Subject: Flexible coolant hose with flat nozzle and shut-off valve

Hello,

Our dealers sell accessories to small machine shops. Their customers ask for a coolant hose that screws into a lathe, mill or grinder, is bent by hand towards the cut and stays there. It needs a flat nozzle at the end and a valve at the inlet. We expect to sell 100,000 a year.

The machine's port is G1/2 female to ISO 228, threaded 14.5 mm deep. From the port's face the hose should reach at least 400 mm when straight, but no more than 500 mm. It must be able to turn back on itself within a width of 170 mm. The coolant should leave as a sheet at least 25 mm wide, and the nozzle must pass through a 40 mm gap.

Pumps give 2 bar, with short peaks of 5 bar. We need 20 l/min at 2 bar. The coolant is emulsion or neat oil at up to 50 °C, full of fine chips. Chips will sometimes block the nozzle, and it must not burst at pump pressure when they do.

The hose must carry itself level when full, and keep its aim against its own jet when bent to a right angle, also after a year of use. Operators open, throttle and shut the valve with wet fingers, so 1 N m at most, and should see its setting at a glance. Its end positions must stand a careless 1.5 N m. Hoses get hit by tools, so a damaged length should be replaceable at the machine with ordinary pliers.

It should cost about 2 euros to make, assembled. Our works mills, turns, stamps, die-casts and moulds plastics, and has its own toolroom. Tube, springs, fasteners and seals come from the usual trade suppliers.

Regards,
Product manager, machine accessories

The designer's answer:

**What the hose must pass, carry and hold**

1. **Flow and jet.** 20 l/min is 333 cm³/s. Through a slot of about 59 mm² it leaves at 5.6 m/s and pushes back with 0.333 × 5.6 = 1.9 N. With the hose bent to a right angle halfway, that acts 0.2 m from the inlet: 0.38 N m.

2. **Weight.** About 165 g of plastic and fluid, centred 0.2 m out, gives 0.165 × 9.81 × 0.2 = 0.32 N m at the joint nearest the machine. With only the tip bent upwards, the jet acts 0.34 m out, and weight and jet together can ask for 1 N m there.

**A pipe that stays where it is put**

3. **A chain of ball joints.** A soft copper tube of 15 × 1 mm would also stay put. Its plastic section modulus is (15³ − 13³)/6 = 196 mm³. At 60 MPa it bends at 12 N m, or 29 N at 0.4 m. Copper hardens with each aiming, and at 200 MPa the hand needs about 100 N. One knock also scraps the whole tube. A chain doesn't harden, and a broken link is replaced alone.

4. **A 13 mm bore.** At 20 l/min the speed is 2.5 m/s, a velocity head of 0.03 bar. Even if every one of 18 links loses a full head, that is 0.6 bar. On the same count an 8 mm bore loses 4 bar, twice what the pump gives.

5. **The link is its own spring.** Each link is a shell, 1.6 mm thick, with a 21.5 mm ball and a 21.25 mm socket. The 0.25 mm difference keeps the socket stretched and the hollow ball squeezed, which both seals and holds the aim. A rubber ring or clamp in each of the 19 joints would add 1.9 million pieces a year, so the links are drawn without, for the sake of the 2 euros. The socket's mouth is 20.9 mm, so it stretches by 0.6/20.9 = 2.9% at most as the ball passes.

6. **Acetal.** It springs back from such strains, slides evenly and stands oil and emulsion. Nylon takes up water and softens, which would loosen the grip.

7. **22° of tilt, 20.5 mm pitch.** Counting the valve's handle and the nozzle's half width, turning back within 170 mm takes about 18° a joint. Each joint gives 22° before the socket's rim meets the neighbour's 16 mm waist. The ball reaches 4.5 mm past its centre, so at full tilt it still covers the socket's equator all round.

8. **Eighteen links.** They bring the reach to 447.5 mm, the nearest whole number of links to the middle of 400 to 500 mm.

**Shutting off without rubber at the ports**

9. **A quarter-turn plug.** A needle valve needs several turns and doesn't show its setting. A bought metal ball valve would take too much of the 2 euros. A plug with a 7.8 mm cross hole needs one moving piece, and its wing points along the pipe when open.

10. **Springy lips.** A round plug tight enough to seal would rub on the whole bore, and a small error in moulding would make it leak or jam. So the seat is oval, 12.7 mm between the ports and 13.5 mm across, round a crowned plug of 13.2 mm. The plug touches only a lip round each port, 0.9 mm thick, and bends its edge back by 0.12 mm. Separate port seals would cost two more pieces. When shut, 1.7 mm of plug lies between port and cross hole.

11. **O-rings and fingers.** Two O-rings, squeezed by 23%, stop leaks along the plug. The lower is smaller, so that it passes the ports unharmed. Pressure therefore pushes the plug up, with 34 mm² × 0.5 MPa = 17 N at 5 bar. Four barbed fingers under the barrel's floor carry this, with no screw or clip.

12. **Stops.** A lug on the barrel stands in a gap in the plug's cap and allows 90°. At 1.5 N m the force is 1,500/8.2 = 183 N on 6.7 mm², or 27 MPa.

**From a round pipe to a sheet**

13. **The nozzle** snaps on like a link, so the fan also twists to any angle. A tapering passage feeds the middle of a slot that spreads to 30 × 2 mm. The tip is 36 × 5 mm, which leaves 3 mm of wall at each end of the slot, where a blocked nozzle is stressed most.

**Making it**

At this volume all 21 mouldings are injection moulded in acetal.

- Segment, 1.8 million a year: a multi-cavity mould. Two cores meet at the throat, and two splits form the outside up to the ball's equator. The ball's front half lies in unsplit steel. The socket strips off its core over an undercut of 0.35 mm (1.7%), pushed on its flat rim.
- Nozzle: two splits and a stripper. A blade from the tip forms the slot, and the socket's core forms the feed, so each tapers towards the other.
- Valve body: the halves part along the pipe and form the thread. A pin forms the seat, and two slides form the bores up to the backs of the lips.
- Plug: splits form grooves and barbs, and side pins the cross hole. The splits' seams miss the faces that shut the ports.
- Bought: nitrile O-rings 11 × 1.5 and 9.5 × 1.5 mm, stock sizes that stand oil.

**Putting it together**

1. Let the mouldings finish shrinking, and trim the gates.
2. Roll the upper O-ring, then the lower, into the plug's grooves, and grease them.
3. Push the plug into the barrel, wing along the pipe, until the fingers snap.
4. Press the first segment over the valve's ball, then each over the one before. Keep these joints dry.
5. Press on the nozzle.
6. Test for leaks, open and shut, and check that the hose holds itself level.

**Against the brief**

- G1/2 port, 14.5 mm deep: met, with a threaded end of 14 mm. A plastic thread bears 5 N m at most, so the fitter seals it with PTFE tape and tightens gently.
- Reach 400 to 500 mm: met, 447.5 mm.
- Turning back within 170 mm: met, 131 mm over the links and 146 mm with wing and fan.
- Nozzle through 40 mm: met, 36 mm.
- Sheet of 25 mm: to be tested. The slot is 30 mm wide, but the stream must also fill it.
- 20 l/min at 2 bar: to be tested. The narrowest passages, in the valve and the nozzle, have about 48 mm² each, and so a velocity head of 0.24 bar.
- Holding its aim: missed on an aged hose. I estimate 1.9 N m for a new joint and 0.7 after creep. That carries the level hose, but an aged one misses the 1 N m with its tip bent upwards. At a 5 bar peak, too short to throttle for, weight and jet ask for 5/2 × 1.9 × 0.34 + 0.32 = 1.9 N m. The joint at the valve will droop first. Before release, every socket needs a ring of stainless spring steel, seated so that it can't slide off the rounded outside, and opened with ordinary pliers. The rings' tension, a seat that spares the 1.6 mm shell, and their room at full tilt have still to be worked out, and the model has neither rings nor seats. Tests must show 2.5 N m on an aged joint, 0.6 above this sum for the rings' weight and my guesses, and on a new one less than would unscrew the valve.
- Pressure: 5 bar peaks are missed on an aged hose. 2 bar puts 363 mm² × 0.2 MPa = 73 N on a joint, and 5 bar 182 N. I estimate that a new joint holds at least 265 N, and a crept one 140 N, or 3.9 bar. Warm coolant, which belongs in the tests, may lower this further. A hose that bursts apart can hit the operator, so the rings must also keep a warm, aged joint at 265 N, or 7.3 bar.
- Blocked nozzle at 2 bar: to be tested, estimated at 14 MPa against a yield of 65. At 5 bar it is 14 × 5/2 = 35 MPa, bearable only briefly, so the test must include such peaks.
- Valve torque of 1 N m: to be tested. The estimate is 0.5 N m dry, and up to 0.95 with the fit 0.1 mm tight.
- Tight shut-off: to be tested on every hose.
- Setting seen at a glance: met, the wing lies along the pipe when open and across it when shut.
- 1.5 N m on the stops: met, 27 MPa on the lug's face and 183 × 1.9/23 = 15 MPa in bending at its root, against the same yield of 65.
- Oil, emulsion and chips at 50 °C: to be tested.
- Repair with pliers: to be tested. Pulling off takes an estimated 400 N for a segment and 480 N for the nozzle. With steel rings, the pliers will have to take off the ring first.
- 2 euros: not costed. One repeated link, moulded lips and snapped assembly serve it, but the 19 steel rings that a hose still needs will weigh on it, and the sum must be worked out with them before release.

design.py (build123d, millimetres) builds the pieces and their assembly, and ends with product, the parts list, where each made piece names the folder of its shop programs. Its other words: bodies: what moves as one, the first standing still; joins: how the copies of a body hold; joints: a tree, each at 0 in the pose drawn; holds_by: the pair that keeps a setting, or hand, or load; flexible: thin and springy; stops: copies that meet at the end of a range; order: each copy with the way it comes from, and how far; show: about six seconds of the product at work; stands: false if it is held, hung or bolted down; mounted: what a wall, door or bench holds; part_of: the larger machine; yearly: how many are made in a year; spec: the ratings, loads, sizes and flows of such a product.

FILE: design.py
"""Flexible coolant hose: G1/2 plug valve, eighteen ball-and-socket segments and a flat nozzle."""
from math import cos, radians, sin, sqrt, tan

from build123d import *


MATERIAL = "acetal (POM)"
DRAFT = 1
EDGE_R = 0.5

# Ball joint of the half-inch class
WALL = 1.6  # a segment is a shell of this one wall, which springs over the ball and stays stretched
BALL_D = 21.5
BALL_NOSE, NOSE_R = 4.5, 0.3  # from the centre to the open end, and its edge
GRIP = 0.25  # a socket is this much smaller than its ball, and so seals and holds its aim
MOUTH_D, LEAD_ANGLE = 20.9, 8  # lip that snaps over the ball, and its lead-in
TILT = 22  # of a joint, until the socket's rim lands on the neighbour's waist

# Segment; lengths from the socket's centre
SEGMENTS, PITCH = 18, 20.5
COLLAR_L, RIM_R = 4.2, 0.3  # the collar ends in a flat rim, on which the stripper plate bears
CONE, WAIST_R = 21, 1  # the cone runs from the collar into the back of the ball

# Nozzle; lengths from the socket's centre; a flat oval is (length, width, height)
CUP_D, CUP_R, SHOULDER_R = 25.5, 1.2, 8  # the cone round the socket, its rim and its shoulder
NECK_D, NECK_AT = 17, 12.5
TIP_AT, TIP_W, TIP_H = 42, 36, 5
WAIST = ((16, 17, 14), (20, 20, 10.5), (24, 23, 9))  # the neck flattens through these into the wedge
FLAT_ANGLE = 12  # arc of the neck from which each flat face spreads
THROAT_AT = 18  # the bore steps in here, and the slot starts on the step
BORE_END = (THROAT_AT, 11.8, 8.6)
THROAT = ((THROAT_AT, 8.8, 7.2), (37, 6.4, 2.5))  # feeds the slot from its middle
SLOT = ((THROAT_AT, 11.6, 1.5), (TIP_AT, 30, 2))  # its thick ends bear the pressure if chips block it

# Valve body; lengths from the plug's axis, heights from the pipe's
THREAD_D, THREAD_PITCH, THREAD_L = 20.955, 1.814, 14  # ISO 228 G1/2 male
THREAD_CHAMFER = 1.2
HEX_AF, HEX_D, HEX_AT, HEX_L, HEX_CHAMFER = 22, 25, 12, 6.5, 1
BALL_AT, PIPE_D, ROOT_R = 18, 16.5, 1
BARREL_D, BARREL_H = 18.5, 20
BOSS_D, BOSS_H = 12.5, 2.5  # the barrel's floor, on which the plug's fingers catch
PIPE_BORE, PORT_D = 13, 7.8
LIP_T, LIP_R = 0.9, 0.4  # the bores end so far from the seat, and leave a springy lip round each port
SEAT_D, SEAT_TAPER = 13.5, 1 / 50
OVAL, OVAL_FROM, OVAL_TO = 0.4, -5.2, 5.6  # between these heights each lip stands so far into the seat
LEAD_W, LEAD_H = 0.4, 1  # lead-in for each O-ring
STEP = 0.7  # the seat narrows under the ports, so that the lower O-ring passes them freely
LUG_ANGLE, LUG_ID, LUG_OD = 40, 14.6, 21.5  # stop on the barrel, behind the wing

# Plug; heights from the cross hole
TURN = 90
LIP_GRIP = 0.12  # the crowned plug bends the edge of each lip back so far, and touches the seat nowhere else
PLAY = 0.2
CAP_H = 4
WING_L, WING_T, WING_TOP, WING_RISE = 36, 3.6, 22, 1
WING_R, WING_EDGE_R = 4, 1
UPPER_RING_ID, LOWER_RING_ID, CORD = 11, 9.5, 1.5  # metric O-rings
UPPER_RING_AT, LOWER_RING_AT = 7.8, -7.3
GROOVE_H, GROOVE_W, GROOVE_R = 1.15, 2, 0.3  # squeezes the O-rings by 23%
STEM_D, STEM_BORE, STEM_AT, SLIT_W = 9, 7, -9.1, 2.5  # two slits part the stem into four fingers
BARB_D, BARB_LAND, FOOT_D, FOOT_H = 10, 0.4, 8.6, 2  # clears the sealing faces and snaps under the floor
CORING_D, CORING_AT = 7.6, 5.5  # hollows at both ends keep the walls even

SLOPE = tan(radians(DRAFT))
SOCKET_D = BALL_D - GRIP
COLLAR_D = SOCKET_D + 2 * WALL
THREAD_AT = HEX_AT + HEX_L
INLET_AT = THREAD_AT + THREAD_L
BARREL_TOP = BARREL_H / 2
CAP_D, CAP_TOP = BARREL_D - BARREL_H * SLOPE, BARREL_TOP + CAP_H
BOSS_AT = BARREL_TOP + BOSS_H
FOOT_AT = BOSS_AT + FOOT_H
AXIS_Z = FOOT_AT
THREAD = {"male": True, "d": THREAD_D, "pitch": THREAD_PITCH, "from": [THREAD_AT + EDGE_R, 0, 0], "to": [INLET_AT, 0, 0]}


def seat_r(z):
    """Radius of the valve's tapered seat at height z."""
    return (SEAT_D + z * SEAT_TAPER) / 2 - (STEP if z < OVAL_FROM else 0)


def crown_r(z):
    """Radius of the plug between the lips; its crown matches the oval, so that it presses all round a port."""
    return seat_r(z) - OVAL + LIP_GRIP + OVAL * (PORT_D**2 - 4 * z**2) / SEAT_D**2


def seat():
    """The room for the plug in the barrel: round for the stem and the O-rings, oval at the ports."""
    low, high, mouth = OVAL_FROM - LEAD_H, OVAL_TO + LEAD_H, BARREL_TOP - LEAD_H
    hole, floor = (STEM_D + PLAY) / 2, STEM_AT - 2 * PLAY
    with BuildPart(mode=Mode.PRIVATE) as room:
        for z, lip in ((low, 0), (OVAL_FROM, OVAL), (OVAL_TO, OVAL), (high, 0)):
            with BuildSketch(Plane.XY.offset(z)):
                Ellipse(seat_r(z), seat_r(z) - lip, rotation=90)
        loft(ruled=True)
        with BuildSketch(Plane.YZ):
            Polygon((0, -BOSS_AT), (hole, -BOSS_AT), (hole, LEAD_H - BOSS_AT),
                    (seat_r(floor), floor), (seat_r(low), low), (0, low), align=None)
            Polygon((0, high), (seat_r(high), high), (seat_r(mouth), mouth),
                    (seat_r(mouth) + LEAD_W, BARREL_TOP), (0, BARREL_TOP), align=None)
        revolve(axis=Axis.Z)
    return room.part


def corner(sketch, x, y):
    return sketch.vertices().sort_by_distance((x, y, 0))[0]


def cone_d(d, z):
    """Diameter at z of the cone that runs on from a sphere of diameter d."""
    return (d - 2 * z * sin(radians(CONE))) / cos(radians(CONE))


def pear(d, length):
    """Half outline (radius, length) of a sphere, from the socket's rim, and the cone that runs on from it."""
    rim, shoulder = (sqrt(d**2 / 4 - COLLAR_L**2), -COLLAR_L), Vector(d / 2, 0).rotate(Axis.Z, CONE)
    with BuildSketch(mode=Mode.PRIVATE) as outline:
        with BuildLine():
            Polyline(shoulder, (cone_d(d, length) / 2, length), (0, length), (0, -COLLAR_L), rim)
            ThreePointArc(rim, (d / 2, 0), shoulder)
        make_face()
    return outline.sketch


def socket_room(length):
    """Half outline of the inside of a socket, with the lead-in at its mouth."""
    lip = -sqrt(SOCKET_D**2 - MOUTH_D**2) / 2
    lead_in = MOUTH_D / 2 + (COLLAR_L + lip) * tan(radians(LEAD_ANGLE))
    with BuildSketch(mode=Mode.PRIVATE) as room:
        add(pear(SOCKET_D, length))
        Polygon((0, -COLLAR_L), (lead_in, -COLLAR_L), (MOUTH_D / 2, lip), (0, lip), align=None)
    return room.sketch


def ball(centre):
    """Half outline of a ball, up to its nose."""
    back, nose = (0, centre - BALL_D / 2), (sqrt(BALL_D**2 / 4 - BALL_NOSE**2), centre + BALL_NOSE)
    with BuildSketch(mode=Mode.PRIVATE) as outline:
        with BuildLine():
            Polyline(nose, (0, nose[1]), back)
            ThreePointArc(back, (BALL_D / 2, centre), nose)
        make_face()
        fillet(corner(outline, *nose), NOSE_R)
    return outline.sketch


def ball_room(centre):
    """Half outline of the inside of a ball; it flares, so that the passage stays open at full tilt."""
    r, end = BALL_D / 2 - WALL, centre + BALL_NOSE
    with BuildSketch(mode=Mode.PRIVATE) as room:
        with BuildLine():
            Polyline((r, centre), (r + BALL_NOSE * SLOPE, end), (0, end), (0, centre - r))
            CenterArc((0, centre), r, -90, 90)
        make_face()
    return room.sketch


def sector(inner_d, outer_d, angle):
    """A piece of a ring, from +x through so many degrees."""
    with BuildSketch(mode=Mode.PRIVATE) as ring:
        Polygon((0, 0), *(Vector(outer_d, 0).rotate(Axis.Z, k * angle / 2) for k in range(3)), align=None)
        Circle(outer_d / 2, mode=Mode.INTERSECT)
        Circle(inner_d / 2, mode=Mode.SUBTRACT)
    return ring.sketch


def fan(ovals, d=0):
    """A loft through flat ovals; with d, it starts from that circle at the nozzle's neck."""
    wires = []
    if d:
        marks = [turn + side * FLAT_ANGLE / 2 for turn in (0, 180, 360) for side in (-1, 1)]
        wires.append(Wire([Edge.make_circle(d / 2, Plane.XY.offset(NECK_AT), a, b) for a, b in zip(marks, marks[1:5])]))
    for at, width, height in ovals:
        with BuildSketch(Plane.XY.offset(at), mode=Mode.PRIVATE) as oval:
            SlotOverall(width, height, rotation=90)
        wires.append(oval.sketch.wire())
    return Solid.make_loft(wires)


def cross_hole():
    """The way through the plug and both lips, drafted from the middle."""
    with BuildPart(mode=Mode.PRIVATE) as hole, Locations(Plane.YZ, Plane.ZY):
        Cone(PORT_D / 2, (PORT_D + BARREL_D * SLOPE) / 2, BARREL_D / 2, align=(Align.CENTER, Align.CENTER, Align.MIN))
    return hole.part


def pipe_bores():
    """The valve's inlet and outlet, each up to the back of its lip."""
    with BuildPart(mode=Mode.PRIVATE) as bores:
        with BuildSketch():
            Polygon((-BALL_AT, 0), (INLET_AT, 0),
                    *((x, PIPE_BORE / 2 + abs(x) * SLOPE) for x in (INLET_AT, 0, -BALL_AT)), align=None)
        revolve(axis=Axis.X)
        with BuildSketch(Plane.XY.offset(-BARREL_TOP)):
            Ellipse(SEAT_D / 2 + LIP_T, SEAT_D / 2 - OVAL + LIP_T, rotation=90)
        extrude(amount=BARREL_H, mode=Mode.SUBTRACT)
        fillet(bores.edges().filter_by(GeomType.BSPLINE), LIP_R)
    return bores.part


def slits():
    """The cross between the plug's four fingers."""
    with BuildPart(mode=Mode.PRIVATE) as cross:
        with BuildSketch(Plane.XZ, Plane.YZ), Locations((0, -FOOT_AT)):
            Trapezoid(SLIT_W, FOOT_AT + STEM_AT, 90 - DRAFT, align=(Align.CENTER, Align.MIN))
        extrude(amount=BARB_D / 2 + EDGE_R, both=True)
    return cross.part


def make_segment():
    """Socket about the origin, ball one pitch along +z."""
    with BuildPart() as segment:
        with BuildSketch(Plane.XZ) as section:
            add([pear(COLLAR_D, PITCH), ball(PITCH)])
            add([socket_room(PITCH), ball_room(PITCH)], mode=Mode.SUBTRACT)
            throat, waist = section.vertices().sort_by(Axis.X)[:2]
            fillet(throat, WAIST_R + WALL)
            fillet(corner(section, waist.X, waist.Y), WAIST_R)
            fillet(corner(section, COLLAR_D / 2, -COLLAR_L), RIM_R)
        revolve(axis=Axis.Z)
    return segment.part


def make_nozzle():
    """Socket about the origin; the fan points along +z and spreads along y."""
    rim, shoulder = (CUP_D / 2, -COLLAR_L), (CUP_D / 2, 0)
    with BuildPart() as nozzle:
        with BuildSketch(Plane.XZ.rotated((0, 0, FLAT_ANGLE / 2))) as section:
            Polygon((0, -COLLAR_L), rim, shoulder, (NECK_D / 2, NECK_AT), (0, NECK_AT), align=None)
            fillet(corner(section, *rim), CUP_R)
            fillet(corner(section, *shoulder), SHOULDER_R)
            add(socket_room(NECK_AT), mode=Mode.SUBTRACT)
        revolve(axis=Axis.Z)
        add(fan(WAIST, NECK_D))
        add(fan([WAIST[-1], (TIP_AT, TIP_W, TIP_H)]))
        # The bore flattens toward the tip, and the slot spreads from its sides
        for room in (fan([BORE_END], cone_d(SOCKET_D, NECK_AT)), fan(THROAT), fan(SLOT)):
            add(room, mode=Mode.SUBTRACT)
    return nozzle.part


def make_valve_body():
    """Barrel along z, thread toward +x, outlet ball toward -x."""
    with BuildPart() as body:
        # Thread, hexagon, pipe and outlet ball
        with BuildSketch() as pipe:
            root, neck = (THREAD_AT, THREAD_D / 2), (HEX_AT - (THREAD_D - PIPE_D) / 2, PIPE_D / 2)
            Polygon((-BALL_AT, 0), (INLET_AT, 0), (INLET_AT, THREAD_D / 2 - THREAD_CHAMFER),
                    (INLET_AT - THREAD_CHAMFER, THREAD_D / 2), root, (THREAD_AT, HEX_D / 2),
                    (HEX_AT + HEX_CHAMFER, HEX_D / 2), (HEX_AT, THREAD_D / 2), neck, (-BALL_AT, PIPE_D / 2), align=None)
            fillet(corner(pipe, *root), EDGE_R)
            fillet(corner(pipe, *neck), ROOT_R)
            add(ball(BALL_AT), rotation=90)
            fillet(corner(pipe, -BARREL_D / 2, PIPE_D / 2), WAIST_R)
            add(ball_room(BALL_AT), rotation=90, mode=Mode.SUBTRACT)
        revolve(axis=Axis.X)
        with BuildSketch(Plane.YZ):
            RegularPolygon(HEX_AF / 2, 6, major_radius=False)
        extrude(amount=INLET_AT, both=True, mode=Mode.INTERSECT)
        # Barrel, drafted both ways, and its stop lug on a rib
        with BuildSketch(Plane.XZ) as barrel:
            Polygon((0, -BOSS_AT), (BOSS_D / 2, -BOSS_AT), (CAP_D / 2, -BARREL_TOP), (BARREL_D / 2, 0),
                    (CAP_D / 2, BARREL_TOP), (0, BARREL_TOP), align=None)
            fillet(corner(barrel, CAP_D / 2, -BARREL_TOP), ROOT_R)
        revolve(axis=Axis.Z)
        with BuildSketch(Plane.XY.offset(BARREL_TOP)) as lug:
            add(sector(LUG_ID, LUG_OD, LUG_ANGLE))
        extrude(amount=CAP_H - PLAY)
        extrude(lug.sketch, amount=-BARREL_TOP, taper=-DRAFT)
        # Passage and seat
        for room in (pipe_bores(), cross_hole(), seat()):
            add(room, mode=Mode.SUBTRACT)
    return body.part


def make_plug():
    """Along z; the cross hole and the wing lie along x."""
    tip, catch = CAP_TOP + WING_RISE, -BOSS_AT - PLAY
    crown = [(crown_r(z), z) for z in (OVAL_FROM, 0, OVAL_TO)]
    journals = [(seat_r(z) - PLAY / 2, z) for z in (STEM_AT, OVAL_FROM - LEAD_H, OVAL_TO + LEAD_H, BARREL_TOP)]
    with BuildPart() as plug:
        # Wing
        with BuildSketch(Plane.XZ) as wing:
            Polygon((0, CAP_TOP), (CAP_D / 2, CAP_TOP), (WING_L / 2, tip),
                    (WING_L / 2 - (WING_TOP - tip) * SLOPE, WING_TOP), (0, WING_TOP), align=None)
            mirror(about=Plane.YZ)
            fillet(wing.vertices().group_by(Axis.Y)[-1], WING_R)
        extrude(amount=WING_T, both=True)
        with BuildSketch(Plane.YZ), Locations((0, CAP_TOP)):
            Trapezoid(WING_T, WING_TOP, 90 - DRAFT, align=(Align.CENTER, Align.MIN))
        extrude(amount=WING_L, both=True, mode=Mode.INTERSECT)
        flanks = plug.faces().sort_by(SortBy.AREA)[-2:]
        fillet(flanks.edges().filter_by(lambda e: e.center().Z > tip), WING_EDGE_R)
        # Barbed stem, journals with their grooves, crown and cap
        with BuildSketch(Plane.YZ) as section:
            with BuildLine():
                Polyline(crown[-1], *journals[2:], (CAP_D / 2, BARREL_TOP), (CAP_D / 2, CAP_TOP), (0, CAP_TOP),
                         (0, -FOOT_AT), (FOOT_D / 2, -FOOT_AT), (BARB_D / 2, catch - BARB_LAND), (BARB_D / 2, catch),
                         (STEM_D / 2, catch), (STEM_D / 2, STEM_AT), *journals[:2], crown[0])
                ThreePointArc(*crown)
            make_face()
            fillet(corner(section, STEM_D / 2, STEM_AT), EDGE_R)
            with Locations(*((seat_r(z) - GROOVE_H, z) for z in (UPPER_RING_AT, LOWER_RING_AT))):
                RectangleRounded(2 * GROOVE_H, GROOVE_W, GROOVE_R, align=(Align.MIN, Align.CENTER), mode=Mode.SUBTRACT)
        revolve(axis=Axis.Z)
        add(cross_hole(), mode=Mode.SUBTRACT)
        # Gap in the cap: its two shoulders meet the lug
        with BuildSketch(Plane.XY.offset(BARREL_TOP)):
            add(sector(LUG_ID - 2 * PLAY, BARREL_D, TURN + LUG_ANGLE))
        extrude(amount=CAP_H, mode=Mode.SUBTRACT)
        # Fingers; coring in the stem, and on both sides of the wing
        add(slits(), mode=Mode.SUBTRACT)
        with BuildSketch(Plane.XY.offset(-FOOT_AT)):
            Circle(STEM_BORE / 2)
        extrude(amount=FOOT_AT - CORING_AT, taper=DRAFT, mode=Mode.SUBTRACT)
        with BuildSketch(Plane.XY.offset(CAP_TOP)):
            Circle(CORING_D / 2)
            Rectangle(CAP_D, WING_T, mode=Mode.SUBTRACT)
        extrude(amount=CORING_AT - CAP_TOP, taper=DRAFT, mode=Mode.SUBTRACT)
    return plug.part


def make_o_ring(bore):
    with BuildPart() as ring:
        Torus((bore + CORD) / 2, CORD / 2)
    return ring.part


# The joints' centres, from the valve's ball to the nozzle's socket
CENTRES = [(-i * PITCH, 0, AXIS_Z) for i in range(SEGMENTS + 1)]
DOWNSTREAM = (0, -90, 0)
VALVE = (BALL_AT, 0, AXIS_Z)

if __name__ == "__main__":
    segment = make_segment()
    assembly = Compound(children=[
        Location(VALVE) * make_valve_body(),  # Valve body-1
        Location(VALVE) * make_plug(),  # Plug-1
        Location((BALL_AT, 0, AXIS_Z + UPPER_RING_AT)) * make_o_ring(UPPER_RING_ID),  # Upper O-ring-1
        Location((BALL_AT, 0, AXIS_Z + LOWER_RING_AT)) * make_o_ring(LOWER_RING_ID),  # Lower O-ring-1
        *[Location(centre, DOWNSTREAM) * segment for centre in CENTRES[:-1]],  # Segment
        Location(CENTRES[-1], DOWNSTREAM) * make_nozzle(),  # Nozzle-1
    ])

CHAIN = ["Valve body-1", *(f"Segment-{i + 1}" for i in range(SEGMENTS)), "Nozzle-1"]
LINKS = ["inlet", *(f"link {i + 1}" for i in range(SEGMENTS)), "nozzle"]
BALLS = [f"ball {i + 1}" for i in range(SEGMENTS + 1)]
INLET_X, TIP_X = BALL_AT + INLET_AT, -SEGMENTS * PITCH - TIP_AT
YELLOW, BLUE = "#fdc92a plastic", "#2a1c8f plastic"
BAR = 6

product = {
    "name": "Flexible coolant hose with flat nozzle and G1/2 valve",
    "yearly": 100000,
    "pieces": {
        "Valve body": {"folder": "valve_body", "material": MATERIAL, "finish": YELLOW, "threads": [THREAD]},
        "Plug": {"folder": "plug", "material": MATERIAL, "finish": YELLOW},
        # The segment's thin shell is the spring of each joint: its socket is stretched and its hollow ball squeezed
        "Segment": {"folder": "segment", "material": MATERIAL, "finish": BLUE, "flexible": True},
        "Nozzle": {"folder": "nozzle", "material": MATERIAL, "finish": YELLOW},
        "Upper O-ring": {"bought": f"ORING {UPPER_RING_ID}x{CORD}", "material": "rubber NBR"},
        "Lower O-ring": {"bought": f"ORING {LOWER_RING_ID}x{CORD}", "material": "rubber NBR"},
    },
    "bodies": {**{link: [copy] for link, copy in zip(LINKS, CHAIN)}, "plug": ["Plug-1", "Upper O-ring-1", "Lower O-ring-1"]},
    # Each snap keeps its piece captive but free to turn; sockets and valve lips are drawn unstrained
    "joins": [["Plug-1", "Valve body-1", "snap"], *([outer, inner, "snap"] for inner, outer in zip(CHAIN, CHAIN[1:]))],
    "joints": [
        # Both O-rings and the valve's lips hold the setting
        {"name": "valve", "type": "hinge", "on": "inlet", "moves": "plug", "at": VALVE, "axis": [0, 0, -1],
         "range": [0, TURN], "holds_by": ["Upper O-ring-1", "Valve body-1"]},
        # A ball turns all round, and its range is a cone that tilt and lean share
        *({"name": name, "type": "ball", "on": LINKS[i], "moves": LINKS[i + 1], "at": CENTRES[i], "axis": [-1, 0, 0],
           "range": [-TILT, TILT], "holds_by": CHAIN[i:i + 2]} for i, name in enumerate(BALLS)),
    ],
    "stops": [{"joint": "valve", "at": at, "between": ["Plug-1", "Valve body-1"]} for at in (0, TURN)],
    "order": [
        {"put": ["Valve body-1"]},
        {"group": "plug", "steps": [
            {"put": ["Plug-1"]},
            {"put": ["Upper O-ring-1"], "from": [0, 0, -1], "travel": 25},
            {"put": ["Lower O-ring-1"], "from": [0, 0, -1], "travel": 12}]},
        {"put": ["@plug"], "from": [0, 0, 1], "travel": 30},
        *({"put": [copy], "from": [-1, 0, 0], "travel": 15} for copy in CHAIN[1:]),
    ],
    "show": [
        {"move": {"valve": TURN}, "seconds": 1},
        {"move": {**{f"{name}.lean": -16 for name in BALLS[:5]}, **{f"{name}.lean": 13 for name in BALLS[8:]}}, "seconds": 2},
        {"move": {f"{name}.tilt": -10 for name in BALLS[5:8]}, "seconds": 1},
        {"move": {f"{BALLS[-1]}.turn": 90}, "seconds": 1},
        {"move": {"valve": 0}, "seconds": 1},
    ],
    "stands": False,
    "mounted": ["Valve body-1"],
    "part_of": "machine tool",
    "spec": {
        "size": [INLET_X - TIP_X, TIP_W, AXIS_Z + WING_TOP],
        "grams": 95,
        "mates": [["Valve body-1", "G1/2 male"]],  # sealed with the fitter's PTFE tape, and tightened to 5 N m at most
        # The bore is the valve's; the nozzle's passage is flat, and of about that area at its narrowest
        "flows": [{"of": "water", "bar": BAR, "in": [INLET_X - 1, 0, AXIS_Z], "out": [TIP_X + 1, 0, AXIS_Z],
                   "open": {"valve": 0}, "shut": {"valve": TURN}, "bore": PORT_D}],
        "loads": [*({"in": copy, "bar": BAR} for copy in ("Valve body-1", "Segment-1", "Nozzle-1")),
                  {"joint": "valve", "newton_metres": 2}],  # a hand's full torque against the stop
    },
}
